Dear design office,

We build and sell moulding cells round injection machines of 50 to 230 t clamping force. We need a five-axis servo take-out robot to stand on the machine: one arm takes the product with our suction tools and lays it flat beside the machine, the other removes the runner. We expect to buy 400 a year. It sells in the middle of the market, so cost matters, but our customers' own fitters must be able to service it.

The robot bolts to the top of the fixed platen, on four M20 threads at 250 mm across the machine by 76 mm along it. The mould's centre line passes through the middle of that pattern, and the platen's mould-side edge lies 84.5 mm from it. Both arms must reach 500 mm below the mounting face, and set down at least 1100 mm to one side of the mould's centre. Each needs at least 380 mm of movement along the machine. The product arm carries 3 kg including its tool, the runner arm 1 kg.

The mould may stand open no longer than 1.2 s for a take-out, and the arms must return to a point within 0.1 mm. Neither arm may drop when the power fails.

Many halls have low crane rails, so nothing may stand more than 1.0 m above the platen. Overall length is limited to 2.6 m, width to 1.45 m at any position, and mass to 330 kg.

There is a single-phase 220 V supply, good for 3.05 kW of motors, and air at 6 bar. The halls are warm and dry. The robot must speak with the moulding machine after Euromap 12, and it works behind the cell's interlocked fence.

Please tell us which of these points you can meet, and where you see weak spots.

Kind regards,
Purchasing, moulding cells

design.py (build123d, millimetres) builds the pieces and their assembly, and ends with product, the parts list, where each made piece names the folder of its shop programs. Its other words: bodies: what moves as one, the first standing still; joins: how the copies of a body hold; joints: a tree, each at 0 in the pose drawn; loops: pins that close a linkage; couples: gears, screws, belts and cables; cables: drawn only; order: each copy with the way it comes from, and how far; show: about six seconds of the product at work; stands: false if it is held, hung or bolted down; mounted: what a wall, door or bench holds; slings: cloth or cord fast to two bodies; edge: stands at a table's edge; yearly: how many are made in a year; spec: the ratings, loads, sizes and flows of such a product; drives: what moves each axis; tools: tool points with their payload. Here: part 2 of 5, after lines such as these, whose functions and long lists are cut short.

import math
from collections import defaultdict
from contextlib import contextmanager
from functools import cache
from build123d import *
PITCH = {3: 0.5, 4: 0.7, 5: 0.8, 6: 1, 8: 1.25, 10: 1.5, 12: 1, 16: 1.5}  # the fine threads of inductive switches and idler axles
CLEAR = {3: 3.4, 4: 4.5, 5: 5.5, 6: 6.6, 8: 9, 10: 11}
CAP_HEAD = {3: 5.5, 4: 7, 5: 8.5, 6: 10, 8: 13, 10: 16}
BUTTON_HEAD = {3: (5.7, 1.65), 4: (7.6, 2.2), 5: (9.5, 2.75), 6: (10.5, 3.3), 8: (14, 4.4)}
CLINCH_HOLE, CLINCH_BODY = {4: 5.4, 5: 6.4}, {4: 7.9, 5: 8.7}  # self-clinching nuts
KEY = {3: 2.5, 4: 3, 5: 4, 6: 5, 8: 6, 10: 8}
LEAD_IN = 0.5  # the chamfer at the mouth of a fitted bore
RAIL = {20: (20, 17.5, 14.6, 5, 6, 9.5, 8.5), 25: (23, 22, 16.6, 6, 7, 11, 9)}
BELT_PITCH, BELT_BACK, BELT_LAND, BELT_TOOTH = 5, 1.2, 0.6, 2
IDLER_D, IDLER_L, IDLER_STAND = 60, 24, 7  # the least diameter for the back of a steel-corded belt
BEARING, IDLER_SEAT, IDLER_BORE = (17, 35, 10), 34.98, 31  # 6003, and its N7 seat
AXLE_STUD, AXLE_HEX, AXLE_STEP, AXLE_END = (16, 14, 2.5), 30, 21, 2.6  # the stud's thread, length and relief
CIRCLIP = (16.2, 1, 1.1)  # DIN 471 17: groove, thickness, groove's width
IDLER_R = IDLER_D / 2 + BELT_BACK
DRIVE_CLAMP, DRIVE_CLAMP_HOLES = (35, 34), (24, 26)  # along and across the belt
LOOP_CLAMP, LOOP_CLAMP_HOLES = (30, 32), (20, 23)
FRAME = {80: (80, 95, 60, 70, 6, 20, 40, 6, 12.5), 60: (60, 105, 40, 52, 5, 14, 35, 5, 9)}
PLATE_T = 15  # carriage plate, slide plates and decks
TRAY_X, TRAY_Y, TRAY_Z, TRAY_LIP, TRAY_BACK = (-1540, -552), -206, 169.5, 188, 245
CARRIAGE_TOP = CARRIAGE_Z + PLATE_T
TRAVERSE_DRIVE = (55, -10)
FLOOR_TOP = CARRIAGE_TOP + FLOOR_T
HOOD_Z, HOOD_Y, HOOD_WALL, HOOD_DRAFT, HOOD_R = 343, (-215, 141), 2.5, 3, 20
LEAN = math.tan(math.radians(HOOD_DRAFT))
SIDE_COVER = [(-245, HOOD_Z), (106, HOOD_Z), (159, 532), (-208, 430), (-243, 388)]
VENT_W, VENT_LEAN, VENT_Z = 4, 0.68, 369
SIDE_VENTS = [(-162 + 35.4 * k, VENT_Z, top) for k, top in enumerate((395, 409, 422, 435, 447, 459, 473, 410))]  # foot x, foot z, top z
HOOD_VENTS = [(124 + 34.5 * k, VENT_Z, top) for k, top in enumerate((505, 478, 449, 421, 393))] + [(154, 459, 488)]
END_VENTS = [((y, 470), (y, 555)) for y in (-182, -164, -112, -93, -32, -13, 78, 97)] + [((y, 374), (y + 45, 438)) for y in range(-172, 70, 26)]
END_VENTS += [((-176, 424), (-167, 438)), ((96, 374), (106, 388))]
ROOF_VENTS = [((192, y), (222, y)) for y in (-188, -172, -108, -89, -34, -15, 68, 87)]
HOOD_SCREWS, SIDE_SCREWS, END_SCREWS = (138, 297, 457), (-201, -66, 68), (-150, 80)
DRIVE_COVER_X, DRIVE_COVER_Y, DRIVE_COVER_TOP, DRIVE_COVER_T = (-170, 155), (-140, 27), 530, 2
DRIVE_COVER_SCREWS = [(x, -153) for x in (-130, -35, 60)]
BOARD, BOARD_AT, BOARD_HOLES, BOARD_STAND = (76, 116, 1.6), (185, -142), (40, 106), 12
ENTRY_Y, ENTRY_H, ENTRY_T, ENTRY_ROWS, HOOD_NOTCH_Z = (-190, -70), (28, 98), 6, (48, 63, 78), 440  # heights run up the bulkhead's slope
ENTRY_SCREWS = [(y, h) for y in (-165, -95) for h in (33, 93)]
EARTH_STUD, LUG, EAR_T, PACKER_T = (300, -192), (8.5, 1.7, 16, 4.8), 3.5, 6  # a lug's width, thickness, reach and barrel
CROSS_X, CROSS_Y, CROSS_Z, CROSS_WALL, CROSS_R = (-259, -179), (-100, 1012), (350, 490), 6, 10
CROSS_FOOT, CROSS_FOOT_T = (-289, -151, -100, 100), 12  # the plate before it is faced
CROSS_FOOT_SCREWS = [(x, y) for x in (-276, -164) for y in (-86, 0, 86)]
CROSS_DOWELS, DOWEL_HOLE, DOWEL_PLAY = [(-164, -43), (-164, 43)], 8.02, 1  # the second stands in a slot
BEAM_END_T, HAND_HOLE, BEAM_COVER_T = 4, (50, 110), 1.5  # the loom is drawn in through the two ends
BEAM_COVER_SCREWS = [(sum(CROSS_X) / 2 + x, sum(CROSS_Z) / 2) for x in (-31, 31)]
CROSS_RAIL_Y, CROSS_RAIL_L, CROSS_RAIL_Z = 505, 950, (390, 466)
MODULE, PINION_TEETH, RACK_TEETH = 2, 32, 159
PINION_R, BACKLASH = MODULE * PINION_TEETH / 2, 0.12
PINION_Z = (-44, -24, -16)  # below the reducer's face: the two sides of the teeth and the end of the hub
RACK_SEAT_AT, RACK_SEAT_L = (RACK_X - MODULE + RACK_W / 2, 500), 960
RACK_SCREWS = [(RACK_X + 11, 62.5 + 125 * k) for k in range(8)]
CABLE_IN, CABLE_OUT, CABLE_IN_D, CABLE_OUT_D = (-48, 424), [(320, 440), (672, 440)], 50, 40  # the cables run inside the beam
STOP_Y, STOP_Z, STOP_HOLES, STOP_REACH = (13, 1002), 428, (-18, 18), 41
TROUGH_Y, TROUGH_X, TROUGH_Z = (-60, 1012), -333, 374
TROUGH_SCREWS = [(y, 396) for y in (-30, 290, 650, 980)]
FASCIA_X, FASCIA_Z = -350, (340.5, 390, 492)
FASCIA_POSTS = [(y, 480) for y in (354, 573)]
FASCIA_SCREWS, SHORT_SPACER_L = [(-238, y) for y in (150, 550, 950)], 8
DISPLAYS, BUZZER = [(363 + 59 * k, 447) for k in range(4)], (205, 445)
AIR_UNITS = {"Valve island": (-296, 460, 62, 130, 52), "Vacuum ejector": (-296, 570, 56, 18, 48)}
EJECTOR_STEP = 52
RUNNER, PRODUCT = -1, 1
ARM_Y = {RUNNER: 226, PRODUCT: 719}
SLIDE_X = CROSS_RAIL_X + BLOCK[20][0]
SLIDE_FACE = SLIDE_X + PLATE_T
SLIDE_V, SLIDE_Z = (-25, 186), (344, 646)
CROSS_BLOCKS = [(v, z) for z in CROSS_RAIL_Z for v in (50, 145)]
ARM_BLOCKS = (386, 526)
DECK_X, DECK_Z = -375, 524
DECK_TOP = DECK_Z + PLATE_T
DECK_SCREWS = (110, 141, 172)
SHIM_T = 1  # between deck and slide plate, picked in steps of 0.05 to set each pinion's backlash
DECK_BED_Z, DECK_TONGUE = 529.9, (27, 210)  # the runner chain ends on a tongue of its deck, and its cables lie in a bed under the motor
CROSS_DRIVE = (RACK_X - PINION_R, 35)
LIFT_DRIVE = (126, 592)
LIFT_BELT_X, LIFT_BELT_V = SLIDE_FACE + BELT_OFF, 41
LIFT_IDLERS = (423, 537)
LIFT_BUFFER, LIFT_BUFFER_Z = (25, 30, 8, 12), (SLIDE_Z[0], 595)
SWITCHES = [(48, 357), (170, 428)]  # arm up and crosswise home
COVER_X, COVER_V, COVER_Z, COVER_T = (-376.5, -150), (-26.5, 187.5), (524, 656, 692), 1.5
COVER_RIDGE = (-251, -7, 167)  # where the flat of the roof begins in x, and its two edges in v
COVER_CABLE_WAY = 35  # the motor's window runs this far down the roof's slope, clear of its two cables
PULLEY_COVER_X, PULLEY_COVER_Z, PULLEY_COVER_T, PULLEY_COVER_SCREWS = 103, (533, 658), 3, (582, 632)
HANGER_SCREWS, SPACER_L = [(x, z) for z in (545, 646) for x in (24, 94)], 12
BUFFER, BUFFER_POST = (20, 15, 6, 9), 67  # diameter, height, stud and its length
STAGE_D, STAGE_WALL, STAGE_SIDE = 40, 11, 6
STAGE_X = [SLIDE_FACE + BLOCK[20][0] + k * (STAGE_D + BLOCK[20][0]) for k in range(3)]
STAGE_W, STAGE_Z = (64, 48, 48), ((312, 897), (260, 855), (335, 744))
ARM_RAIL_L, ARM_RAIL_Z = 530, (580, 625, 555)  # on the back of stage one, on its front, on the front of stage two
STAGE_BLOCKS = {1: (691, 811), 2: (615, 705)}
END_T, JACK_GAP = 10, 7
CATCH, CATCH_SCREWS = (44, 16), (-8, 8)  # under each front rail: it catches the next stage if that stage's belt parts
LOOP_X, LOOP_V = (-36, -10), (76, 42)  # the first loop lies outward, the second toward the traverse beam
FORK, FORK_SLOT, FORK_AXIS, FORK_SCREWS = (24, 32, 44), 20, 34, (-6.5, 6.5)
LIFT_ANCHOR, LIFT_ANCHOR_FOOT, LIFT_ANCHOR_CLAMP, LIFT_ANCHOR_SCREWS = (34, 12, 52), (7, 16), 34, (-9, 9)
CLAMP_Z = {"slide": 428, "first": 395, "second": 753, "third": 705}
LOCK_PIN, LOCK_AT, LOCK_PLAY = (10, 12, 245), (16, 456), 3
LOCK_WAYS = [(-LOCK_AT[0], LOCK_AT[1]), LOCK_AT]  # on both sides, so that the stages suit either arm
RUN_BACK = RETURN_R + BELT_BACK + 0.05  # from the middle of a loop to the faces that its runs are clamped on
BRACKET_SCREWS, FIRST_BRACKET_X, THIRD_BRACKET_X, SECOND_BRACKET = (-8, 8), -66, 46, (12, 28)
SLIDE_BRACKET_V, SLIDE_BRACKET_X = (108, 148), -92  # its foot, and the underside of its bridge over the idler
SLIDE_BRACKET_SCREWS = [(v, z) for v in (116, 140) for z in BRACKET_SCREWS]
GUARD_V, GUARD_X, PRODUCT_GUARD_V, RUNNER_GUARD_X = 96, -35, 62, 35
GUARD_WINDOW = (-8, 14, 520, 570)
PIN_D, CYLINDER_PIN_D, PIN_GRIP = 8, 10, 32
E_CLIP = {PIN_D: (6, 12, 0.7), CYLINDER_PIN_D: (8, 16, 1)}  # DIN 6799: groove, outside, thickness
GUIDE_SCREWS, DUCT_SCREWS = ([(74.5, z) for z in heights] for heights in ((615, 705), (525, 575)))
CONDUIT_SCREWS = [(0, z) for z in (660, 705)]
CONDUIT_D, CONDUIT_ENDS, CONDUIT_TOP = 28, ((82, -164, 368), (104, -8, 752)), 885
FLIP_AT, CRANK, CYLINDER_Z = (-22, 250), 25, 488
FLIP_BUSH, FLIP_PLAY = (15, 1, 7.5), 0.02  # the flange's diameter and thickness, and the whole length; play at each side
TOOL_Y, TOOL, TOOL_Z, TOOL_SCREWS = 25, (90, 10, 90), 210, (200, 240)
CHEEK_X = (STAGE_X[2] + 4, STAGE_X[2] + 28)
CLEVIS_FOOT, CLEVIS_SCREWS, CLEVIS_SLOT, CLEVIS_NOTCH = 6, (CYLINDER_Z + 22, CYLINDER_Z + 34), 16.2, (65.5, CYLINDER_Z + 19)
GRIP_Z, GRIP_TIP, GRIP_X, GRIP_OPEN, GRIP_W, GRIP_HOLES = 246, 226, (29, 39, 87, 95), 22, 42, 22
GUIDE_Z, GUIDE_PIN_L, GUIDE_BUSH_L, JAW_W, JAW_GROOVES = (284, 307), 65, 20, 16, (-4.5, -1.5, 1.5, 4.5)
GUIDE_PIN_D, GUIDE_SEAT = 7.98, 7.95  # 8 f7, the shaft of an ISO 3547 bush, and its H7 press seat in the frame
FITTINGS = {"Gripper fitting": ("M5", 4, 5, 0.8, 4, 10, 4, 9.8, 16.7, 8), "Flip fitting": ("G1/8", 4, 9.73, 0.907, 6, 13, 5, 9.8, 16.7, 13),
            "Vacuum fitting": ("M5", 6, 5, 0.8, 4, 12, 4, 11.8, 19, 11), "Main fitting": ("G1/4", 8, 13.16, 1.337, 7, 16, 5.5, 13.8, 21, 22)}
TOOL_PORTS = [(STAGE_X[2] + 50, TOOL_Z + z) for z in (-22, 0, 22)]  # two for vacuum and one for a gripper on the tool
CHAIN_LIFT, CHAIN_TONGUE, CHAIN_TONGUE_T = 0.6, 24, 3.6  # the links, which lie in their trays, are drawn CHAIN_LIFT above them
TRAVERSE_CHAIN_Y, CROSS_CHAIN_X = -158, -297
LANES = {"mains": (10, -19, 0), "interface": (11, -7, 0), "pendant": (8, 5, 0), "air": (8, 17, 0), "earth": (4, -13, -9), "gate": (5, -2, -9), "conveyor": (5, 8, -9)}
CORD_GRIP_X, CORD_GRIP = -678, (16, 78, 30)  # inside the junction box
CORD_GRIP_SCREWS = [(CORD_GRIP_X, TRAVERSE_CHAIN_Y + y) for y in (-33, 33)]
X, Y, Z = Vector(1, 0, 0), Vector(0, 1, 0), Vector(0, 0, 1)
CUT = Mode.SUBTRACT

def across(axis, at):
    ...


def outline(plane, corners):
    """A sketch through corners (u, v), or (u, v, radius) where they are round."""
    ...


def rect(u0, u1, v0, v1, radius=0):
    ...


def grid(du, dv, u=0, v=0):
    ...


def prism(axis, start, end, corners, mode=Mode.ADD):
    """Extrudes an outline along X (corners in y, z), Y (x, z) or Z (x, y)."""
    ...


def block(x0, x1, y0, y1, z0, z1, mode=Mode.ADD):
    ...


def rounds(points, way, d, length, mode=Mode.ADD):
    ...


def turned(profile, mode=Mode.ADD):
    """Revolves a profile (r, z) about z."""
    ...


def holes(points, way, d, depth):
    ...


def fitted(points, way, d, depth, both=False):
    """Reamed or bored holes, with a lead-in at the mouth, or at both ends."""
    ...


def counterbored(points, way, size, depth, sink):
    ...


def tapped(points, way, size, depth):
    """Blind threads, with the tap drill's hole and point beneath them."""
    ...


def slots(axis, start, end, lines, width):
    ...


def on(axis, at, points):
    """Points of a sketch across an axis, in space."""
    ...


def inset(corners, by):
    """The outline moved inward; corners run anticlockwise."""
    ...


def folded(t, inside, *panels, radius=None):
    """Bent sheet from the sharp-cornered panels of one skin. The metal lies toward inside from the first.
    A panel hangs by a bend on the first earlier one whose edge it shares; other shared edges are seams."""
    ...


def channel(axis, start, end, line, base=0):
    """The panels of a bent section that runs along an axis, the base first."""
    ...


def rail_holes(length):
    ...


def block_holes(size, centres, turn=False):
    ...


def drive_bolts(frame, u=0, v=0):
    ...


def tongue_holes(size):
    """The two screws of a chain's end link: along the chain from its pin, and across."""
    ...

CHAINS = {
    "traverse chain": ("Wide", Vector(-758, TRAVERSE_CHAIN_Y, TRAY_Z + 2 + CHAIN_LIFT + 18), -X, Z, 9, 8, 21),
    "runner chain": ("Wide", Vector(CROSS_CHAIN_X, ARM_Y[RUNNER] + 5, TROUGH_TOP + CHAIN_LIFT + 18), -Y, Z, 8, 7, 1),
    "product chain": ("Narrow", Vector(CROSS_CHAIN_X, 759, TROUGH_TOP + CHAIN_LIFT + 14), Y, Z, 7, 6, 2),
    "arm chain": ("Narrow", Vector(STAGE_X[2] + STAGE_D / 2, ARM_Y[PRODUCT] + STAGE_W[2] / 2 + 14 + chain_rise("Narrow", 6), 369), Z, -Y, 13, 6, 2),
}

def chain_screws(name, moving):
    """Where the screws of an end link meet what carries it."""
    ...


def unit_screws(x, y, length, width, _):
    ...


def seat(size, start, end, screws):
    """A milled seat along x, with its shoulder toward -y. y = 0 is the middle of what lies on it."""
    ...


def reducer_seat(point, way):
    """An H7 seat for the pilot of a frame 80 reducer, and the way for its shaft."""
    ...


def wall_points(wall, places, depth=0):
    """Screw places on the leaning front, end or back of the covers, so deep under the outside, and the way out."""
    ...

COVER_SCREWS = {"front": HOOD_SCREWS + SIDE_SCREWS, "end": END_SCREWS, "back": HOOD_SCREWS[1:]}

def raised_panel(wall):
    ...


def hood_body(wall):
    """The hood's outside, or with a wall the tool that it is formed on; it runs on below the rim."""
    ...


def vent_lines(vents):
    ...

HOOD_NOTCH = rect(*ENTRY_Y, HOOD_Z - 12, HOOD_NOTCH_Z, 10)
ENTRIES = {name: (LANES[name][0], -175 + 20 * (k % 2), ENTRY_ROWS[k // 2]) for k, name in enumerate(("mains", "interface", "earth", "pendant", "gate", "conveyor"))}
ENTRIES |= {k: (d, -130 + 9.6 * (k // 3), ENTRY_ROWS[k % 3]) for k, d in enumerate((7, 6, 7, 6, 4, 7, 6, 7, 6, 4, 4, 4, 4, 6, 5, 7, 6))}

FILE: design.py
def make_hood():
    with BuildPart() as hood:
        add(hood_body(0))
        add(hood_body(HOOD_WALL), mode=CUT)
        block(50, 550, -260, 180, 290, HOOD_Z, CUT)
        slots("Y", HOOD_Y[0] - 5, HOOD_Y[0] + 25, vent_lines(HOOD_VENTS), VENT_W)
        slots("X", 460, 500, END_VENTS, VENT_W)
        slots("Z", 555, 625, ROOF_VENTS, VENT_W)
        prism("X", 100, 150, HOOD_NOTCH, CUT)
        for wall, places in (("front", HOOD_SCREWS), ("end", END_SCREWS), ("back", COVER_SCREWS["back"])):
            points, way = wall_points(wall, places, -1)
            holes(points, -way, CLEAR[4], 6)
    return hood.part


@cache
def side_cover_body(wall):
    a, _, c, d, e = SIDE_COVER
    whole = [(a[0], 300), (260, 300), (260, c[1] + (260 - c[0]) * (c[1] - d[1]) / (c[0] - d[0])), (*d, 25), (a[0], e[1], 25)]
    with BuildPart() as body:
        loft([outline(across("Y", y), inset(whole, wall + (DRIVE_COVER_Y[0] - y) * LEAN)) for y in (DRIVE_COVER_Y[0] + 20, -230)], ruled=True)
        prism("X", -300, 300, [(-260, 280), (HOOD_Y[0] + wall + LEAN * (280 - HOOD_Z), 280), (HOOD_Y[0] + wall + LEAN * (600 - HOOD_Z), 600), (-260, 600)], CUT)
        fillet(body.faces().sort_by(Axis.Y)[0].edges(), 10 - wall)
        with BuildPart():
            raised_panel(wall)
            block(-300, 230, -260, 0, 300, 600, Mode.INTERSECT)
    return body.part


SIDE_NOTCH = rect(TRAVERSE_CHAIN_Y - 28, TRAVERSE_CHAIN_Y + 40, 330, 382, 6)  # for the cables from the chain


def make_side_cover():
    (x0, z0), (x1, z1) = SIDE_COVER[1:3]
    with BuildPart() as cover:
        add(side_cover_body(0))
        add(side_cover_body(HOOD_WALL), mode=CUT)
        prism("Y", -260, DRIVE_COVER_Y[0] - 0.5, [(-300, z0), (x0, z0), (2 * x1 - x0, 2 * z1 - z0), (-300, 2 * z1 - z0)], Mode.INTERSECT)
        slots("Y", HOOD_Y[0] - 5, HOOD_Y[0] + 25, vent_lines(SIDE_VENTS), VENT_W)
        prism("X", -260, -230, SIDE_NOTCH, CUT)
        points, way = wall_points("front", SIDE_SCREWS, -1)
        holes(points, -way, CLEAR[4], 6)
    return cover.part


def make_drive_cover():
    (x0, x1), (y0, y1), top, t = DRIVE_COVER_X, DRIVE_COVER_Y, DRIVE_COVER_TOP, DRIVE_COVER_T
    low, beam, eaves = FLOOR_TOP + t, CROSS_Y[0] - 6, CROSS_Z[1] - 24
    with BuildPart() as cover:
        folded(t, Y, on("Y", y0, [(x0, low), (104, low), (x1, top), (x0, top)]), on("Z", top, rect(x0, x1, y0, y1)),
               on("X", x0, [(y0, low + 6), (beam, low + 6), (beam, eaves), (y1, eaves), (y1, top), (y0, top)]), on("Z", low, rect(x0 + 10, 95, y0 - 22, y0)), radius=4)
        prism("Z", top - t, top, rect(TRAVERSE_DRIVE[0] - 42, TRAVERSE_DRIVE[0] + 54, TRAVERSE_DRIVE[1] - 42, y1 + 20, 6), CUT)
        prism("Y", y0, y0 + t, rect(-110, -30, 365, 405, 10), CUT)  # the cables from the chain
        holes(on("Z", low, DRIVE_COVER_SCREWS), -Z, CLEAR[4], t)
    return cover.part


def make_relay_board():
    with BuildPart() as board:
        prism("Z", 0, BOARD[2], rect(-BOARD[0] / 2, BOARD[0] / 2, -BOARD[1] / 2, BOARD[1] / 2))
        holes(on("Z", 0, grid(*BOARD_HOLES)), Z, 3.2, BOARD[2])
    return board.part


# ---------------------------------------------------------------- crosswise beam

def dowel_slot():
    x, y = CROSS_DOWELS[1]
    return (x, y - DOWEL_PLAY), (x, y + DOWEL_PLAY)


def make_cross_foot():
    with BuildPart() as foot:  # faced and reamed after welding
        prism("Z", CARRIAGE_TOP, CROSS_Z[0], rect(*CROSS_FOOT, 4))
        holes(on("Z", CARRIAGE_TOP, CROSS_FOOT_SCREWS), Z, CLEAR[10], CROSS_FOOT_T)
        fitted(on("Z", CARRIAGE_TOP, CROSS_DOWELS[:1]), Z, DOWEL_HOLE, CROSS_FOOT_T)
        slots("Z", CARRIAGE_TOP, CROSS_Z[0], [dowel_slot()], DOWEL_HOLE)
    return foot.part


def make_cross_seat():
    return seat(20, -CROSS_RAIL_L / 2, CROSS_RAIL_L / 2, [(x, 0) for x in rail_holes(CROSS_RAIL_L)])


def make_rack_seat():
    return seat(20, -RACK_SEAT_L / 2, RACK_SEAT_L / 2, [(y - RACK_SEAT_AT[1], RACK_SEAT_AT[0] - x) for x, y in RACK_SCREWS])


def cross_rail_screws():
    return [(CROSS_RAIL_Y + y, z) for z in CROSS_RAIL_Z for y in rail_holes(CROSS_RAIL_L)]


def stop_screws():
    return [(y, STOP_Z + z) for y in STOP_Y for z in STOP_HOLES]


def home_targets():
    return [(ARM_Y[side] + side * SWITCHES[1][0], SWITCHES[1][1]) for side in ARM_Y]


def make_cross_beam():
    with BuildPart() as beam:
        section = rect(*CROSS_X, *CROSS_Z, CROSS_R)
        prism("Y", *CROSS_Y, section)
        prism("Y", *CROSS_Y, inset(section, CROSS_WALL), CUT)
        holes(on("X", CROSS_X[1], cross_rail_screws()), -X, 5, CROSS_WALL)
        holes(on("X", CROSS_X[1], stop_screws() + home_targets()), -X, 8, CROSS_WALL)
        holes(on("X", CROSS_X[0], TROUGH_SCREWS + FASCIA_POSTS), X, 5, CROSS_WALL)
        holes(on("X", CROSS_X[1], [CABLE_IN]), -X, CABLE_IN_D, CROSS_WALL)
        holes(on("X", CROSS_X[0], CABLE_OUT), X, CABLE_OUT_D, CROSS_WALL)
        holes(on("Z", CROSS_Z[1], RACK_SCREWS), -Z, 5, CROSS_WALL)
        holes(on("Z", CROSS_Z[0], FASCIA_SCREWS), Z, 5, CROSS_WALL)
    return beam.part


def make_beam_end():
    (width, height), x, z = HAND_HOLE, sum(CROSS_X) / 2, sum(CROSS_Z) / 2
    with BuildPart() as end:
        prism("Y", 0, BEAM_END_T, inset(rect(*CROSS_X, *CROSS_Z, CROSS_R), 3))
        prism("Y", 0, BEAM_END_T, rect(x - width / 2, x + width / 2, z - height / 2, z + height / 2, 10), CUT)
        holes(on("Y", 0, BEAM_COVER_SCREWS), Y, 4, BEAM_END_T)
    return end.part


def make_beam_cover():
    with BuildPart() as cover:
        prism("Y", 0, BEAM_COVER_T, inset(rect(*CROSS_X, *CROSS_Z, CROSS_R), 3))
        holes(on("Y", 0, BEAM_COVER_SCREWS), Y, CLEAR[4], BEAM_COVER_T)
    return cover.part


def make_stop_block():
    with BuildPart() as stop:
        prism("Y", -10, 10, [(0, -26), (22, -26), (22, -11), (STOP_REACH + 11, -11), (STOP_REACH + 11, 11), (22, 11), (22, 26), (0, 26)])
        holes(on("X", 0, [(0, z) for z in STOP_HOLES]), X, CLEAR[8], 22)
        holes([(STOP_REACH, -10, 0)], Y, 6, 20)
    return stop.part


def air_unit_places():
    ejector = AIR_UNITS["Vacuum ejector"]
    return [AIR_UNITS["Valve island"], ejector, (ejector[0], ejector[1] + EJECTOR_STEP, *ejector[2:])]


def air_unit_feet():
    return [p for unit in air_unit_places() for p in unit_screws(*unit)]


def make_chain_trough():
    with BuildPart() as trough:
        folded(2, Z, *channel("Y", *TROUGH_Y, [(CROSS_X[0], 406), (CROSS_X[0], TROUGH_Z), (TROUGH_X, TROUGH_Z), (TROUGH_X, TROUGH_Z + 16)], 1))
        holes(on("X", CROSS_X[0], TROUGH_SCREWS), -X, CLEAR[5], 2)
        holes(chain_screws("runner chain", False) + chain_screws("product chain", False), -Z, CLINCH_HOLE[5], 2)
        holes(on("Z", TROUGH_Z, air_unit_feet()), Z, CLINCH_HOLE[4], 2)
    return trough.part


def make_fascia():
    x, (low, crease, top), t = FASCIA_X, FASCIA_Z, 1.5
    with BuildPart() as fascia:
        folded(t, X, on("X", x, [(12, crease), (1012, crease), (1008, 424), (663, top), (36, top), (36, 442)]),
               [(x, 12, crease), (x, 1012, crease), (x + 12, 1016, low), (x + 12, 8, low)], on("Z", low, rect(x + 12, -225, 112, 1000)), on("Z", top, rect(x, x + 17, 45, 650)))
        slots("X", x, x + t, [((680 + 30 * k, 400), (680 + 30 * k - 0.2 * (78 - 6 * k), 478 - 6 * k)) for k in range(11)], 3)
        holes(on("X", x, FASCIA_POSTS), X, CLEAR[5], t)
        holes(on("X", x, DISPLAYS), X, 12, t)
        holes(on("X", x, [(y + k, z - k) for y, z in DISPLAYS for k in (-10, 10)]), X, CLEAR[3], t)
        holes(on("X", x, [BUZZER]), X, 22.5, t)
        holes(on("X", x, [(294, 447)]), X, 10, t)
        holes(on("X", x, [(268, 447), (320, 447), (50, 480)] + grid(24, 24, 128, 453)), X, 4.5, t)
        holes(on("Z", low, FASCIA_SCREWS), Z, CLEAR[5], t)
    return fascia.part


def post(size, d, length):
    """A round post with a stud at one end and a thread in the other."""
    with BuildPart() as piece:
        r, relief = size / 2, size / 2 - 0.7 * PITCH[size]
        turned([(0, -9), (r - 0.5, -9), (r, -8.5), (r, -2), (relief, -2), (relief, 0), (d / 2, 0), (d / 2, length), (0, length)])
        tapped([(0, 0, length)], -Z, size, 11)
    return piece.part


def make_fascia_post():
    return post(5, 10, CROSS_X[0] - FASCIA_X - 1.5)


def make_buffer_post():
    return post(6, 14, BUFFER_POST)


def make_chain_packer():
    with BuildPart() as packer:
        prism("Z", 0, PACKER_T, rect(-CHAIN_TONGUE / 2, CHAIN_TONGUE / 2 + 20, -32, 32, 3))
        holes([(0, y, 0) for _, y in tongue_holes("Wide")], Z, 6, PACKER_T)
    return packer.part


# ---------------------------------------------------------------- slides

def flipped(side, points):
    return [(side * p[0], *p[1:]) for p in points]


def slide_bracket_screws():
    return [(v, CLAMP_Z["slide"] + z) for v, z in SLIDE_BRACKET_SCREWS]


def lift_idlers():
    return [(LIFT_BELT_V + IDLER_R, z) for z in LIFT_IDLERS]


def lift_buffers():
    return [(Vector(SLIDE_X + PLATE_T / 2, 0, z), way) for z, way in zip(LIFT_BUFFER_Z, (-Z, Z))]


def make_slide_plate(side):
    (v0, v1), (z0, z1) = SLIDE_V, SLIDE_Z
    with BuildPart() as plate:
        prism("X", SLIDE_X, SLIDE_FACE, flipped(side, [(v0, z0, 4), (v1, z0, 4), (v1, z1, 4), (75, z1, 4), (58, LIFT_BUFFER_Z[1], 10), (v0, LIFT_BUFFER_Z[1], 4)]))
        counterbored(on("X", SLIDE_FACE, flipped(side, block_holes(20, CROSS_BLOCKS) + [(v, DECK_Z + PLATE_T / 2) for v in DECK_SCREWS])), -X, 5, PLATE_T, 6)
        counterbored(on("X", SLIDE_X, block_holes(20, [(0, z) for z in ARM_BLOCKS], True)), X, 5, PLATE_T, 6)
        counterbored(on("X", SLIDE_X, flipped(side, slide_bracket_screws())), X, 5, PLATE_T, 6)
        counterbored(on("X", SLIDE_FACE, flipped(side, drive_bolts(80, *LIFT_DRIVE))), -X, 6, PLATE_T, 6.5)
        reducer_seat((SLIDE_X, side * LIFT_DRIVE[0], LIFT_DRIVE[1]), X)
        for size, points in ((AXLE_STUD[0], lift_idlers()), (12, SWITCHES), (LOCK_PIN[0], [LOCK_AT])):
            holes(on("X", SLIDE_X, flipped(side, points)), X, size, PLATE_T)
        tapped([(SLIDE_X + PLATE_T / 2, side * v1, z) for z in PULLEY_COVER_SCREWS], Y * -side, 5, 12)
        for point, way in lift_buffers():
            tapped([point], -way, LIFT_BUFFER[2], LIFT_BUFFER[3] + 2)
        if side == PRODUCT:  # the buffer between the two slides
            tapped([(SLIDE_X + PLATE_T / 2, v0, STOP_Z)], Y, 6, 11)
    return plate.part


def slide_cover_screws(side):
    z = DECK_Z + PLATE_T / 2
    return [(Vector(DECK_X, side * 20, z), -X), (Vector(-215, side * SLIDE_V[1], z), Y * side), (Vector(-264, side * SLIDE_V[0], z), Y * -side)]


DECK_BED = rect(CROSS_CHAIN_X - 35, CROSS_CHAIN_X + 35, -DECK_TONGUE[1] - 10, -98, 6)


def deck_window(side):
    return rect(CROSS_CHAIN_X - 22, CROSS_CHAIN_X + 22, side * 40, side * 112, 8)  # cable way


def make_deck(side):
    name = "runner chain" if side == RUNNER else "product chain"
    screws = [p - Y * ARM_Y[side] for p in chain_screws(name, True)]
    (half, tip), edge = DECK_TONGUE, SLIDE_X - SHIM_T
    tongue = [(CROSS_CHAIN_X + way * half, v, r) for way, v, r in ((1, SLIDE_V[1], 8.5), (1, tip, 3), (-1, tip, 3), (-1, SLIDE_V[1], 8.5))]
    corners = rect(DECK_X, edge, *SLIDE_V, 3)
    with BuildPart() as deck:
        prism("Z", DECK_Z, DECK_TOP, [(x, side * v, r) for x, v, r in corners[:3] + tongue * (side == RUNNER) + corners[3:]])
        fitted([(CROSS_DRIVE[0], side * CROSS_DRIVE[1], DECK_TOP)], -Z, FRAME[60][2], PLATE_T)  # H7, for the reducer's pilot
        counterbored(on("Z", DECK_Z, drive_bolts(60, CROSS_DRIVE[0], side * CROSS_DRIVE[1])), Z, 5, PLATE_T, 6)
        holes([(p.X, p.Y, DECK_Z) for p in screws], Z, 5, PLATE_T)
        prism("Z", DECK_Z, DECK_TOP, deck_window(side), CUT)
        if side == RUNNER:
            prism("Z", DECK_BED_Z, DECK_TOP, DECK_BED, CUT)
        tapped([(edge, side * v, DECK_Z + PLATE_T / 2) for v in DECK_SCREWS], -X, 5, 13)
        for point, way in slide_cover_screws(side):
            tapped([point], -way, 4, 10)
    return deck.part


def make_deck_shim():
    with BuildPart() as shim:
        prism("X", SLIDE_X - SHIM_T, SLIDE_X, rect(SLIDE_V[0] + 3, SLIDE_V[1] - 3, -PLATE_T / 2, PLATE_T / 2, 2))
        holes(on("X", SLIDE_X, [(v, 0) for v in DECK_SCREWS]), -X, CLEAR[5], SHIM_T)
    return shim.part


def make_slide_cover(side):
    (x0, x1), (z0, eaves, top), t = COVER_X, COVER_Z, COVER_T
    (a, b), (ridge, c, d) = (side * v for v in COVER_V), (COVER_RIDGE[0], side * COVER_RIDGE[1], side * COVER_RIDGE[2])
    motor, near, high = side * CROSS_DRIVE[1], min(a, b), min(c, d)
    with BuildPart() as cover:
        folded(t, -Z, on("Z", top, rect(ridge, x1, c, d)), [(ridge, c, top), (ridge, d, top), (x0, b, eaves), (x0, a, eaves)],
               *[[(ridge, up, top), (x1, up, top), (x1, low, eaves), (x0, low, eaves)] for low, up in ((a, c), (b, d))],
               on("X", x0, [(a, z0), (side * 70, z0), (side * 70, eaves), (a, eaves)]), on("Y", a, rect(x0, x1, z0, eaves)), on("Y", b, rect(x0, x1, z0, eaves)))
        block(ridge - 5, CROSS_DRIVE[0] + 33, motor - 32, motor + 32, top - 8, top, CUT)
        with BuildSketch(Plane((ridge, motor, top), x_dir=Y, z_dir=(eaves - top, 0, ridge - x0))):
            Rectangle(64, COVER_CABLE_WAY, align=(Align.CENTER, Align.MIN))
        extrude(amount=3, both=True, mode=CUT)
        slots("Y", -200, 200, [((x, 637), (x + 54, 587)) for x in (-357, -315, -273, -231)] + [((-357, 598), (-345, 587)), ((-189, 637), (-178, 627))], VENT_W)
        with BuildSketch(Plane((0, near, eaves), x_dir=X, z_dir=(0, eaves - top, high - near))):
            for x in (-232, -210, -188):
                SlotCenterPoint((x + 6, 20), (x, 29), 3)
        extrude(amount=3, both=True, mode=CUT)
        notch = (CROSS_CHAIN_X - 36, CROSS_CHAIN_X + 36) if side == RUNNER else (-226, x1 + 10)  # for the chain, or open toward the other slide
        prism("Y", near - 2, near + 2, rect(*notch, z0 - 10, 578, 4), CUT)
        for point, way in slide_cover_screws(side):
            holes([point], way, CLEAR[4], t)
    return cover.part


def make_pulley_cover(side):
    (z0, z1), x1, y, t = PULLEY_COVER_Z, PULLEY_COVER_X, side * SLIDE_V[1], PULLEY_COVER_T
    with BuildPart() as cover:
        folded(t, Y * side, *channel("Z", z0, z1, [(COVER_X[1] + 0.5, y), (x1, y), (x1, y - side * 16)]))
        slots("Y", -200, 200, [((-62, 605), (-34, 632)), ((-62, 560), (12, 632)), ((-34, 545), (58, 632))], VENT_W)
        holes(on("Y", y, [(SLIDE_X + PLATE_T / 2, z) for z in PULLEY_COVER_SCREWS] + HANGER_SCREWS[:2 if side == RUNNER else 4]), Y * side, CLEAR[5], t)
    return cover.part


def make_conduit_hanger():
    x, y, z = CONDUIT_ENDS[0]
    back = -SLIDE_V[1]
    with BuildPart() as hanger:
        folded(2, Y, on("Y", back, [(x - 22, z - 8), (x + 18, z - 8), (x + 18, 556), (14, 556), (14, 530), (x - 22, 440)]), on("Z", z - 8, rect(x - 22, x + 18, back, y + 22)))
        holes([(x, y, z - 8)], Z, 25.5, 2)
        holes(on("Y", back, HANGER_SCREWS[:2]), Y, CLINCH_HOLE[5], 2)
    return hanger.part


def make_chain_hanger():
    face = SLIDE_V[1] - SPACER_L
    with BuildPart() as hanger:
        folded(2, -Y, *channel("Z", 302, PULLEY_COVER_Z[1], [(16, face - 28), (16, face), (102, face), (102, face - 28)], 1))
        holes(on("Y", face, HANGER_SCREWS + [(p.X, p.Z) for p in chain_screws("arm chain", False)]), -Y, CLINCH_HOLE[5], 2)
    return hanger.part


def make_idler():
    with BuildPart() as idler:
        r, seat, deep = IDLER_D / 2, IDLER_SEAT / 2, BEARING[2]
        turned([(seat + 0.4, 0), (r - 0.5, 0), (r, 0.5), (r, IDLER_L - 0.5), (r - 0.5, IDLER_L), (seat + 0.4, IDLER_L), (seat, IDLER_L - 0.4),
                (seat, IDLER_L - deep), (IDLER_BORE / 2, IDLER_L - deep), (IDLER_BORE / 2, deep), (seat, deep), (seat, 0.4)])
    return idler.part


AXLE_D, AXLE_GROOVE = BEARING[0] - 0.02, IDLER_STAND + IDLER_L + 0.05


def make_idler_axle():
    (thread, stud, relief), r, end = AXLE_STUD, AXLE_D / 2, AXLE_GROOVE + AXLE_END
    root = thread / 2 - 0.7 * PITCH[thread]
    with BuildPart() as axle:  # its hexagon is drawn down on the plate, and takes the belt's moment off the stud
        turned([(0, -stud), (root, -stud), (thread / 2, thread / 2 - root - stud), (thread / 2, -relief), (root, -relief), (root, 0), (AXLE_STEP / 2, 0), (AXLE_STEP / 2, IDLER_STAND),
                (r, IDLER_STAND), (r, end - LEAD_IN), (r - LEAD_IN, end), (0, end)])
        hexagon(AXLE_HEX, 0, IDLER_STAND - 1)
        turned(rect(CIRCLIP[0] / 2, r, AXLE_GROOVE, AXLE_GROOVE + CIRCLIP[2]), CUT)
    return axle.part


def ring(bore, d, length):
    with BuildPart() as piece:
        turned(rect(bore / 2, d / 2, 0, length))
    return piece.part


def make_idler_spacer():
    return ring(BEARING[0], AXLE_STEP, IDLER_L - 2 * BEARING[2])


def make_pulley_washer():
    return ring(CLEAR[6], 28, 3)


def make_pinion_washer():
    return ring(CLEAR[5], 20, 3)


def make_pinion():
    base, root, tip = PINION_R * math.cos(math.radians(20)), PINION_R - 1.25 * MODULE, PINION_R + MODULE
    (shaft, length, key, key_top), (back, shoulder, front) = FRAME[60][5:], PINION_Z

    def flank(r, side, tooth):
        roll = math.acos(min(base / r, 1))
        half = (math.pi * MODULE / 2 - BACKLASH) / (2 * PINION_R) + math.tan(math.radians(20)) - math.radians(20) - (math.tan(roll) - roll)
        angle = tooth * math.tau / PINION_TEETH + side * (half + (0.4 / root if r == root else 0))
        return r * math.cos(angle), r * math.sin(angle)

    with BuildPart() as pinion:
        with BuildSketch(across("Z", back)):
            with BuildLine():
                for k in range(PINION_TEETH):
                    for side in (-1, 1):
                        Line(flank(root, side, k), flank(base, side, k))
                        ThreePointArc(*[flank(r, side, k) for r in (base, PINION_R, tip)])
                    RadiusArc(flank(tip, -1, k), flank(tip, 1, k), -tip)
                    RadiusArc(flank(root, 1, k), flank(root, -1, k + 1), -root)
            make_face()
        extrude(amount=shoulder - back)
        turned([(0, shoulder), (15, shoulder), (15, front - 0.5), (14.5, front), (0, front)])
        turned([(0, front), (shaft / 2 + 0.01, front), (shaft / 2 + 0.01, -length - 0.3), (12, -length - 0.3), (12, back), (0, back)], CUT)
        block(0, key_top + 0.3, -key / 2 - 0.01, key / 2 + 0.01, -length - 0.3, front, CUT)  # DIN 6885
    return pinion.part


# ---------------------------------------------------------------- telescopes

def stage_middle(k):
    return STAGE_X[k] + STAGE_D / 2


def end_screws(k):
    return grid(STAGE_D - STAGE_WALL, STAGE_W[k] - 20, stage_middle(k))


def stage_outlines(k):
    x, half = STAGE_X[k], STAGE_W[k] / 2
    return rect(x, x + STAGE_D, -half, half, 1.5), rect(x + STAGE_WALL, x + STAGE_D - STAGE_WALL, STAGE_SIDE - half, half - STAGE_SIDE, 2)


def catch_screws(k):
    return [(y, ARM_RAIL_Z[k + 1] - ARM_RAIL_L / 2 - CATCH[1] / 2) for y in CATCH_SCREWS]


def make_rail_catch():
    (width, length), height = CATCH, RAIL[20][1]
    with BuildPart() as catch:
        prism("X", 0, height, rect(-width / 2, width / 2, -length / 2, length / 2, 2))
        counterbored(on("X", height, [(y, 0) for y in CATCH_SCREWS]), -X, 5, height, 6.5)
    return catch.part


def stage_section(k):
    """An extruded tube with thick walls under the rails, and the holes for what it runs on and for its end plates."""
    (z0, z1), x, (outside, inside) = STAGE_Z[k], STAGE_X[k], stage_outlines(k)
    prism("Z", z0, z1, outside)
    prism("Z", z0, z1, inside, CUT)
    tapped(on("Z", z0, end_screws(k)), Z, 5, 13)
    if k < 2:
        tapped(on("Z", z1, end_screws(k)), -Z, 5, 13)
        holes(on("X", x + STAGE_D, [(0, ARM_RAIL_Z[k + 1] + z) for z in rail_holes(ARM_RAIL_L)] + catch_screws(k)), -X, 5, STAGE_WALL)
    if k > 0:
        counterbored(on("X", x + STAGE_D, block_holes(20, [(0, z) for z in STAGE_BLOCKS[k]], True)), -X, 5, STAGE_D, STAGE_D - STAGE_WALL)
        slots("X", x, x + STAGE_D, [((y, z - LOCK_PLAY), (y, z + LOCK_PLAY)) for y, z in LOCK_WAYS], CLEAR[10])


def bracket_screws(name):
    return [(FIRST_BRACKET_X if name == "first" else THIRD_BRACKET_X, CLAMP_Z[name] + z) for z in BRACKET_SCREWS]


def second_bracket_screws():
    return [(LOOP_X[0] + RUN_BACK + SECOND_BRACKET[0] / 2, CLAMP_Z["second"] + way * SECOND_BRACKET[1]) for way in (-1, 1)]


def make_first_stage():
    with BuildPart() as stage:
        stage_section(0)
        holes(on("X", STAGE_X[0], [(0, ARM_RAIL_Z[0] + z) for z in rail_holes(ARM_RAIL_L)]), X, 5, STAGE_WALL)
        holes(on("X", STAGE_X[0], LOCK_WAYS), X, CLEAR[10], STAGE_D)
        tapped(on("Y", -STAGE_W[0] / 2, bracket_screws("first")), Y, 5, 10)
    return stage.part


def make_second_stage():
    with BuildPart() as stage:
        stage_section(1)
        for side in ARM_Y:
            holes(on("Y", side * STAGE_W[1] / 2, second_bracket_screws()), Y * -side, 5, STAGE_SIDE)
    return stage.part


def make_third_stage():
    half = STAGE_W[2] / 2
    with BuildPart() as stage:
        stage_section(2)
        tapped(on("Y", -half, bracket_screws("third")), Y, 5, 10)
        tapped(on("Y", -half, GUIDE_SCREWS + DUCT_SCREWS), Y, 4, 8)
        holes(on("Y", -half, [(stage_middle(2), z) for z in CLEVIS_SCREWS]), Y, 5, STAGE_SIDE)
        tapped(on("Y", half, [(p.X, p.Z) for p in chain_screws("arm chain", True)]), -Y, 5, 8)
        holes(on("X", STAGE_X[2] + STAGE_D, CONDUIT_SCREWS), -X, 5, STAGE_WALL)
    return stage.part


def lift_anchor_screws():
    return [(LIFT_BELT_X + x, LIFT_BELT_V) for x in LIFT_ANCHOR_SCREWS]


def fork_screws(k):
    return [(LOOP_X[k] + x, LOOP_V[k]) for x in FORK_SCREWS]


def end_plate(hand, corners, screws, guard):
    with BuildPart() as plate:
        prism("Z", 0, END_T, [(x, hand * v, 4) for x, v in corners])
        counterbored(on("Z", END_T, [(x, hand * v) for x, v in screws]), -Z, 5, END_T, 5.5)
        tapped([(guard[0], hand * guard[1], END_T / 2)], Y * -hand, 4, 8)
    return plate.part


def make_first_end_plate(hand):
    corners = [(-148, -34), (-55, -34), (-36, 60), (-20, 60), (-20, GUARD_V), (-60, GUARD_V), (-128, 58), (-148, 24)]
    return end_plate(hand, corners, end_screws(0) + fork_screws(0) + lift_anchor_screws(), (GUARD_X, GUARD_V))


def make_runner_end_plate(hand):
    corners = [(-30, -24), (10, -24), (10, 24), (22, 34), (60, 62), (60, GUARD_V), (12, GUARD_V), (12, 58), (-30, 58)]
    return end_plate(hand, corners, end_screws(1) + fork_screws(1), (RUNNER_GUARD_X, GUARD_V))


def make_product_end_plate():
    return end_plate(-1, rect(-30, 10, -24, PRODUCT_GUARD_V), end_screws(1) + fork_screws(1), (LOOP_X[1], PRODUCT_GUARD_V))


def slot_mouth(middle, width, face, out):
    """The lead-in on both edges of a slot, whose mouth looks out along the second coordinate."""
    return [(middle + side * (width / 2 + flare), face + out * (flare - 1)) for side, flare in ((-1, 0), (1, 0), (1, 2), (-1, 2))]


def make_fork():
    length, width, height = FORK
    with BuildPart() as fork:
        prism("Y", -width / 2, width / 2, [(-length / 2, 0), (length / 2, 0), (length / 2, height, 4), (-length / 2, height, 4)])
        block(-length, length, -FORK_SLOT / 2, FORK_SLOT / 2, FORK_AXIS - 20, height, CUT)
        prism("X", -length, length, slot_mouth(0, FORK_SLOT, height, 1), CUT)
        fitted([(0, -width / 2, FORK_AXIS)], Y, PIN_D, width, both=True)  # H7
        holes([(x, 0, 0) for x in FORK_SCREWS], Z, 5, FORK_AXIS - 20)
    return fork.part


def pin_with_head(d):
    r, groove, (root, _, clip) = d / 2 - 0.02, PIN_GRIP + 0.1, E_CLIP[d]
    with BuildPart() as pin:
        turned([(0, -1.5), (d / 2 + 2, -1.5), (d / 2 + 2, 0), (r, 0), (r, groove), (root / 2, groove), (root / 2, groove + clip + 0.04), (r, groove + clip + 0.04),
                (r, groove + clip + 1.3), (r - 0.5, groove + clip + 1.8), (0, groove + clip + 1.8)])
    return pin.part


def make_pin():
    return pin_with_head(PIN_D)


def make_cylinder_pin():
    return pin_with_head(CYLINDER_PIN_D)

def make_lift_anchor():
    (length, width, height), (toe, foot) = LIFT_ANCHOR, LIFT_ANCHOR_FOOT
    with BuildPart() as anchor:  # its screws lie in the plane of the belt's cords, so that the pull doesn't bend them
        prism("X", -length / 2, length / 2, [(-toe, 0), (width, 0), (width, height), (0, height), (0, foot), (-toe, foot)])
        tapped([(x, -BELT_BACK, 0) for x in LIFT_ANCHOR_SCREWS], Z, 5, 12)
        holes(on("Y", 0, grid(*DRIVE_CLAMP_HOLES[::-1], 0, LIFT_ANCHOR_CLAMP)), Y, CLEAR[4], width)
    return anchor.part


def clamp_screws(v):
    return grid(*LOOP_CLAMP_HOLES[::-1], v)


def make_slide_bracket():
    (length, width), face, (near, far) = LOOP_CLAMP, LOOP_X[0] - RUN_BACK, SLIDE_BRACKET_V
    low = LOOP_V[0] - width / 2
    with BuildPart() as bracket:
        prism("Z", -length / 2, length / 2, [(SLIDE_FACE, near), (SLIDE_BRACKET_X, near, 6.5), (SLIDE_BRACKET_X, low + 12), (SLIDE_BRACKET_X + 12, low), (face, low), (face, low + width),
                                             (SLIDE_BRACKET_X - 12, far), (SLIDE_FACE, far)])
        tapped(on("X", SLIDE_FACE, SLIDE_BRACKET_SCREWS), X, 5, 13)
        tapped(on("X", face, clamp_screws(LOOP_V[0])), -X, 4, 9)
    return bracket.part


def loop_bracket(corners, face, way, screw_x, foot):
    with BuildPart() as bracket:
        prism("Z", -LOOP_CLAMP[0] / 2, LOOP_CLAMP[0] / 2, [(c[0], -c[1], *c[2:]) for c in corners])
        holes(on("Y", -foot, [(screw_x, z) for z in BRACKET_SCREWS]), -Y, CLEAR[5], 12)
        tapped(on("X", face, clamp_screws(-LOOP_V[1])), way, 4, 9)
    return bracket.part


def make_first_bracket():
    face = LOOP_X[1] - RUN_BACK
    return loop_bracket([(-74, 32), (-58, 32, 6), (-52, 26), (face, 26), (face, 58), (-42, 58), (-56, 44, 6), (-74, 44)], face, -X, FIRST_BRACKET_X, STAGE_W[0] / 2)


def make_third_bracket():
    face = LOOP_X[1] + RUN_BACK
    return loop_bracket([(face, 26), (34, 26, 6), (39, 24), (54, 24), (54, 36), (37, 36, 6), (22, 58), (face, 58)], face, X, THIRD_BRACKET_X, STAGE_W[2] / 2)


def make_second_bracket():
    (thick, reach), face, foot, tip = SECOND_BRACKET, LOOP_X[0] + RUN_BACK, STAGE_W[1] / 2, LOOP_V[0] + LOOP_CLAMP[1] / 2
    half = [(foot, reach + 9), (foot + 8, reach + 9), (foot + 8, 16, 5), (tip, 16)]
    with BuildPart() as bracket:
        prism("X", face, face + thick, half + [(c[0], -c[1], *c[2:]) for c in half[::-1]])
        holes([(face + thick / 2, foot, way * reach) for way in (-1, 1)], Y, CLEAR[5], 8)
        holes(on("X", face, clamp_screws(LOOP_V[0])), X, 4, thick)
    return bracket.part


def guard(k, x0, x1, screw_x, fold):
    reach = (STAGE_Z[k][1] - STAGE_Z[k][0] + END_T) / 2
    with BuildPart() as sheet:
        folded(1.5, Y, *channel("Z", -reach - END_T / 2, reach + END_T / 2, [(x0, GUARD_V), (x1, GUARD_V), (x1, GUARD_V - fold)]))
        holes([(screw_x, GUARD_V, way * reach) for way in (-1, 1)], Y, CLEAR[4], 1.5)
    return sheet.part


def make_first_guard():
    return guard(0, -52, 3.5, GUARD_X, 12)


def make_runner_guard():
    return guard(1, 8, 62, RUNNER_GUARD_X, 26)


def make_product_guard():
    (z0, z1), x = STAGE_Z[1], LOOP_X[1]
    with BuildPart() as sheet:
        prism("Y", -PRODUCT_GUARD_V - 2, -PRODUCT_GUARD_V, [(-35, z0 - END_T, 3), (20, z0 - END_T, 3), (20, 830, 3), (x + 12, 830), (x + 12, z1 + END_T, 3),
                                                           (x - 12, z1 + END_T, 3), (x - 12, 830), (-35, 830, 3)])
        holes(on("Y", -PRODUCT_GUARD_V, [(x, z0 - END_T / 2), (x, z1 + END_T / 2)]), -Y, CLEAR[4], 2)
        holes([(x, -PRODUCT_GUARD_V, z0 + FORK_AXIS)], -Y, 22, 2)
        prism("Y", -PRODUCT_GUARD_V - 2, -PRODUCT_GUARD_V, rect(*GUARD_WINDOW, 2), CUT)
    return sheet.part


def make_chain_guide():
    side = -STAGE_W[2] / 2
    with BuildPart() as guide:
        folded(1.5, -Y, *channel("Z", 600, 720, [(58, side), (124, side), (124, -side)]))
        slots("Y", side - 2, side, [((90, z), (114, z)) for z in (662, 676)], 5)
        holes([(110, side, 610)], -Y, 4, 1.5)
        holes(on("Y", side, GUIDE_SCREWS), -Y, CLEAR[4], 1.5)
    return guide.part


def make_conduit_bracket():
    (x, y, z), back = CONDUIT_ENDS[1], STAGE_X[2] + STAGE_D
    with BuildPart() as bracket:
        folded(2, X, on("X", back, rect(-30, 14, 648, z - 6)), on("Z", z - 6, rect(back, x + 22, -30, 14)))
        holes([(x, y, z - 6)], -Z, 25.5, 2)
        holes(on("X", back, CONDUIT_SCREWS), X, CLEAR[5], 2)
    return bracket.part


# ---------------------------------------------------------------- wrist and runner gripper

CRANK_AT = (FLIP_AT[0] - CRANK, FLIP_AT[1] - CRANK)
CHEEK = 8
TONGUE_X = (CHEEK_X[0] + CHEEK + FLIP_BUSH[1] + FLIP_PLAY, CHEEK_X[1] - FLIP_BUSH[1] - FLIP_PLAY)


def make_wrist_post():
    (y, z), top, half = FLIP_AT, STAGE_Z[2][0], STAGE_W[2] / 2
    with BuildPart() as piece:
        block(STAGE_X[2], STAGE_X[2] + STAGE_D, -half, half, top - END_T, top)
        prism("X", *TONGUE_X, [(-half, top - END_T), (-half, z + 40, 15), (y - 11, z + 12), (y - 11, z - 11, 10.5), (y + 11, z - 11, 10.5), (y + 11, z + 20, 15), (half, top - END_T)])
        fitted([(TONGUE_X[0], y, z)], X, 10, TONGUE_X[1] - TONGUE_X[0], both=True)  # H7, for the flanged bushes
        holes(on("Z", top, end_screws(2)), -Z, CLEAR[5], END_T)
    return piece.part


def make_wrist_cheek():
    (y, z), (cy, cz) = FLIP_AT, CRANK_AT
    with BuildPart() as cheek:
        prism("X", 0, CHEEK, [(TOOL_Y, 190), (TOOL_Y, z), (y - 4, z + 15, 11), (cy - 16, cz, 10), (y + 18, 190, 10)])
        for point, d in ((FLIP_AT, PIN_D), (CRANK_AT, CYLINDER_PIN_D)):
            fitted(on("X", 0, [point]), X, d, CHEEK, both=True)  # H7
        tapped([(CHEEK / 2, TOOL_Y, height) for height in TOOL_SCREWS], -Y, 4, 12)
    return cheek.part


def tool_screws():
    return [(x + CHEEK / 2, z) for x in CHEEK_X for z in TOOL_SCREWS]


def make_tool_plate():
    (width, thick, height), x = TOOL, stage_middle(2)
    with BuildPart() as plate:
        prism("Y", TOOL_Y, TOOL_Y + thick, rect(x - width / 2, x + width / 2, TOOL_Z - height / 2, TOOL_Z + height / 2, 6))
        counterbored(on("Y", TOOL_Y + thick, tool_screws()), -Y, 4, thick, 4.5)
        holes(on("Y", TOOL_Y, grid(70, 70, x, TOOL_Z)), Y, 6, thick)  # M6 for the suction tool
        holes(on("Y", TOOL_Y, TOOL_PORTS), Y, 5, thick)
    return plate.part


def make_clevis():
    x, back, front, top = stage_middle(2), -STAGE_W[2] / 2, CRANK_AT[0] - 12, CLEVIS_SCREWS[1] + 6
    low, high = CYLINDER_Z - 12, CYLINDER_Z + 12
    with BuildPart() as clevis:
        prism("X", x - PIN_GRIP / 2, x + PIN_GRIP / 2, [(back, low), (back, top), (back - CLEVIS_FOOT, top), (back - CLEVIS_FOOT, high, 5.2), (front, high, 8), (front, low, 8)])
        block(x - CLEVIS_SLOT / 2, x + CLEVIS_SLOT / 2, front, back - CLEVIS_FOOT, low, top, CUT)
        prism("Z", low, top, slot_mouth(x, CLEVIS_SLOT, front, -1), CUT)
        block(CLEVIS_NOTCH[0], x + PIN_GRIP, front, back, CLEVIS_NOTCH[1], top, CUT)  # clears the wiring duct
        fitted([(x + PIN_GRIP / 2, CRANK_AT[0], CYLINDER_Z)], -X, CYLINDER_PIN_D, PIN_GRIP)  # H7
        holes([(x, back, z) for z in CLEVIS_SCREWS], -Y, CLEAR[5], CLEVIS_FOOT)
    return clevis.part


def make_gripper_frame():
    (a, b, c, d), top = GRIP_X, STAGE_Z[2][0]
    with BuildPart() as frame:
        prism("Y", -GRIP_W / 2, GRIP_W / 2, [(a, top), (a, GRIP_TIP + 20), (b - 5, GRIP_TIP), (b, GRIP_TIP), (b, top - 12, 6.5), (c, top - 12, 6.5), (c, GRIP_TIP), (d, GRIP_TIP), (d, top)])
        counterbored(on("Z", top - 19, end_screws(2)), Z, 5, 19, 12.5)
        holes([(c, 0, GRIP_Z)], X, 11, d - c)
        fitted([(d, 0, z) for z in GUIDE_Z], -X, GUIDE_SEAT, d - a)
        holes(on("X", c, grid(GRIP_HOLES, GRIP_HOLES, 0, GRIP_Z)), X, 4, d - c)
    return frame.part


JAW_FACE = GRIP_X[1] + GRIP_OPEN


def make_gripper_jaw():
    back, pad, top = GRIP_X[2], 2 * GRIP_Z - GRIP_TIP, GUIDE_Z[1] + 9
    with BuildPart() as jaw:
        prism("Y", -JAW_W / 2, JAW_W / 2, [(JAW_FACE, GRIP_TIP), (back - 8, GRIP_TIP), (back, GRIP_TIP + 8), (back, top, 2), (JAW_FACE + 2, top, 2), (JAW_FACE + 2, pad + 8, 7), (JAW_FACE, pad)])
        for y in JAW_GROOVES:  # they bite across the sprue
            prism("Z", GRIP_TIP, pad + 8, [(JAW_FACE, y - 1), (JAW_FACE + 1, y), (JAW_FACE, y + 1)], CUT)
        tapped([(back, 0, GRIP_Z)], -X, 8, 18)
        fitted([(back, 0, z) for z in GUIDE_Z], -X, 10, back - JAW_FACE)  # H7, for the bushes
    return jaw.part


# ---------------------------------------------------------------- bought parts

def hexagon(af, z0, z1, mode=Mode.ADD):
    with BuildSketch(across("Z", z0)) as sketch:
        RegularPolygon(af / 2, 6, major_radius=False)
    extrude(sketch.sketch, amount=z1 - z0, mode=mode)


@cache
def make_screw(head, size, length):
    r, tip = size / 2, 0.6 * PITCH[size]
    d, height = (CAP_HEAD[size], size) if head == "Cap" else BUTTON_HEAD[size]
    crown = [(d / 2, height - 0.4), (d / 2 - 0.4, height)] if head == "Cap" else [(d / 2, 0.15 * height), (0.41 * d, 0.62 * height), (0.24 * d, height)]
    with BuildPart() as screw:
        turned([(0, -length), (r - tip, -length), (r, tip - length), (r, 0), (d / 2, 0), *crown, (0, height)])
        hexagon(KEY[size] * (1 if head == "Cap" else 0.8), 0.45 * height, height, CUT)
    return screw.part


def make_nut(size, af, height):
    with BuildPart() as nut:
        hexagon(af, 0, height)
        corner = af / math.sqrt(3)
        turned([(size / 2, 0), (af / 2 - 0.1, 0), (corner, 0.1 * af), (corner, height - 0.1 * af), (af / 2 - 0.1, height), (size / 2, height)], Mode.INTERSECT)
    return nut.part


PANEL_NUTS = {"Switch nut": (12, 1, 17, 4, "brass", "nickel", 5), "Buzzer nut": (22, 1, 27, 6, "nylon", "black plastic", 2),
              "Gland nut": (25, 1.5, 30, 6, "nylon", "black plastic", 3), "Regulator nut": (42, 1.5, 48, 10, "nylon", "#e08a2c plastic", 8)}


def make_panel_nut(name):
    d, _, af, height = PANEL_NUTS[name][:4]
    with BuildPart() as nut:
        hexagon(af, 0, height)
        holes([(0, 0, 0)], Z, d, height)
    return nut.part


def make_clinch_nut(size):
    bore, shank, body = size / 2, CLINCH_HOLE[size] / 2, CLINCH_BODY[size] / 2
    with BuildPart() as nut:
        turned([(bore, -0.9), (shank, -0.9), (shank, 0), (body, 0), (body, 2), (bore, 2)])
    return nut.part


def make_fitting(name):
    tube, d, _, length, af, flats, body, height = FITTINGS[name][1:9]
    with BuildPart() as fitting:
        turned([(0, -length), (d / 2 - 0.5, -length), (d / 2, 0.5 - length), (d / 2, 0), (body / 2, 0), (body / 2, height - 2.2), (tube / 2 + 1, height - 2.2),
                (tube / 2 + 1, height - 1.1), (tube / 2 + 2, height - 1.1), (tube / 2 + 2, height), (0, height)])
        hexagon(af, 0, flats)
        holes([(0, 0, height)], -Z, tube + 0.2, 15)
        holes([(0, 0, -length)], Z, d / 2, height)
    return fitting.part


def lane_point(name, x):
    return Vector(x, TRAVERSE_CHAIN_Y + LANES[name][1], CHAINS["traverse chain"][1].Z + LANES[name][2])


def make_cord_grip():
    (length, width, height), x, y, z = CORD_GRIP, CORD_GRIP_X, TRAVERSE_CHAIN_Y, TRAY_Z + 2
    with BuildPart() as clamp:  # its layers, which the two screws draw together on the cables, are drawn as one
        prism("Z", z, z + height, rect(x - length / 2, x + length / 2, y - width / 2, y + width / 2, 4))
        holes(on("Z", z, CORD_GRIP_SCREWS), Z, CLEAR[5], height)
        for name, (d, _, _) in LANES.items():
            holes([lane_point(name, x - length / 2)], X, d + 0.1, length)
    return clamp.part


def make_cable_entry():
    with BuildPart() as entry:  # its split frame and rubber inserts are drawn as one
        prism("Z", 0, ENTRY_T, rect(*ENTRY_Y, *ENTRY_H, 4))
        holes(on("Z", 0, ENTRY_SCREWS), Z, 4, ENTRY_T)
        for d, y, height in ENTRIES.values():
            holes([(y, height, 0)], Z, d + 0.1, ENTRY_T)
    return entry.part


def make_grommet(hole):
    r, lip = hole / 2, 1.5
    with BuildPart() as grommet:
        turned([(r - lip, lip, 0.6), (r + 2, lip, 0.6), (r + 2, 0), (r, 0), (r, -CROSS_WALL), (r + 2, -CROSS_WALL), (r + 2, -CROSS_WALL - lip, 0.6), (r - lip, -CROSS_WALL - lip, 0.6)])
    return grommet.part


def make_earth_lug():
    width, thick, reach, barrel = LUG
    with BuildPart() as lug:
        turned(rect(0, width / 2, 0, thick))
        prism("Z", 0, thick, [(0, -width / 2), (width / 2, -width / 2), (reach - 6, -1.5), (reach - 6, 1.5), (width / 2, width / 2), (0, width / 2)])
        rounds([(reach, 0, barrel / 2)], -X, barrel, 7)
        holes([(reach, 0, barrel / 2)], -X, 3.1, 6)
        holes([(0, 0, 0)], Z, 5.3, thick)
    return lug.part
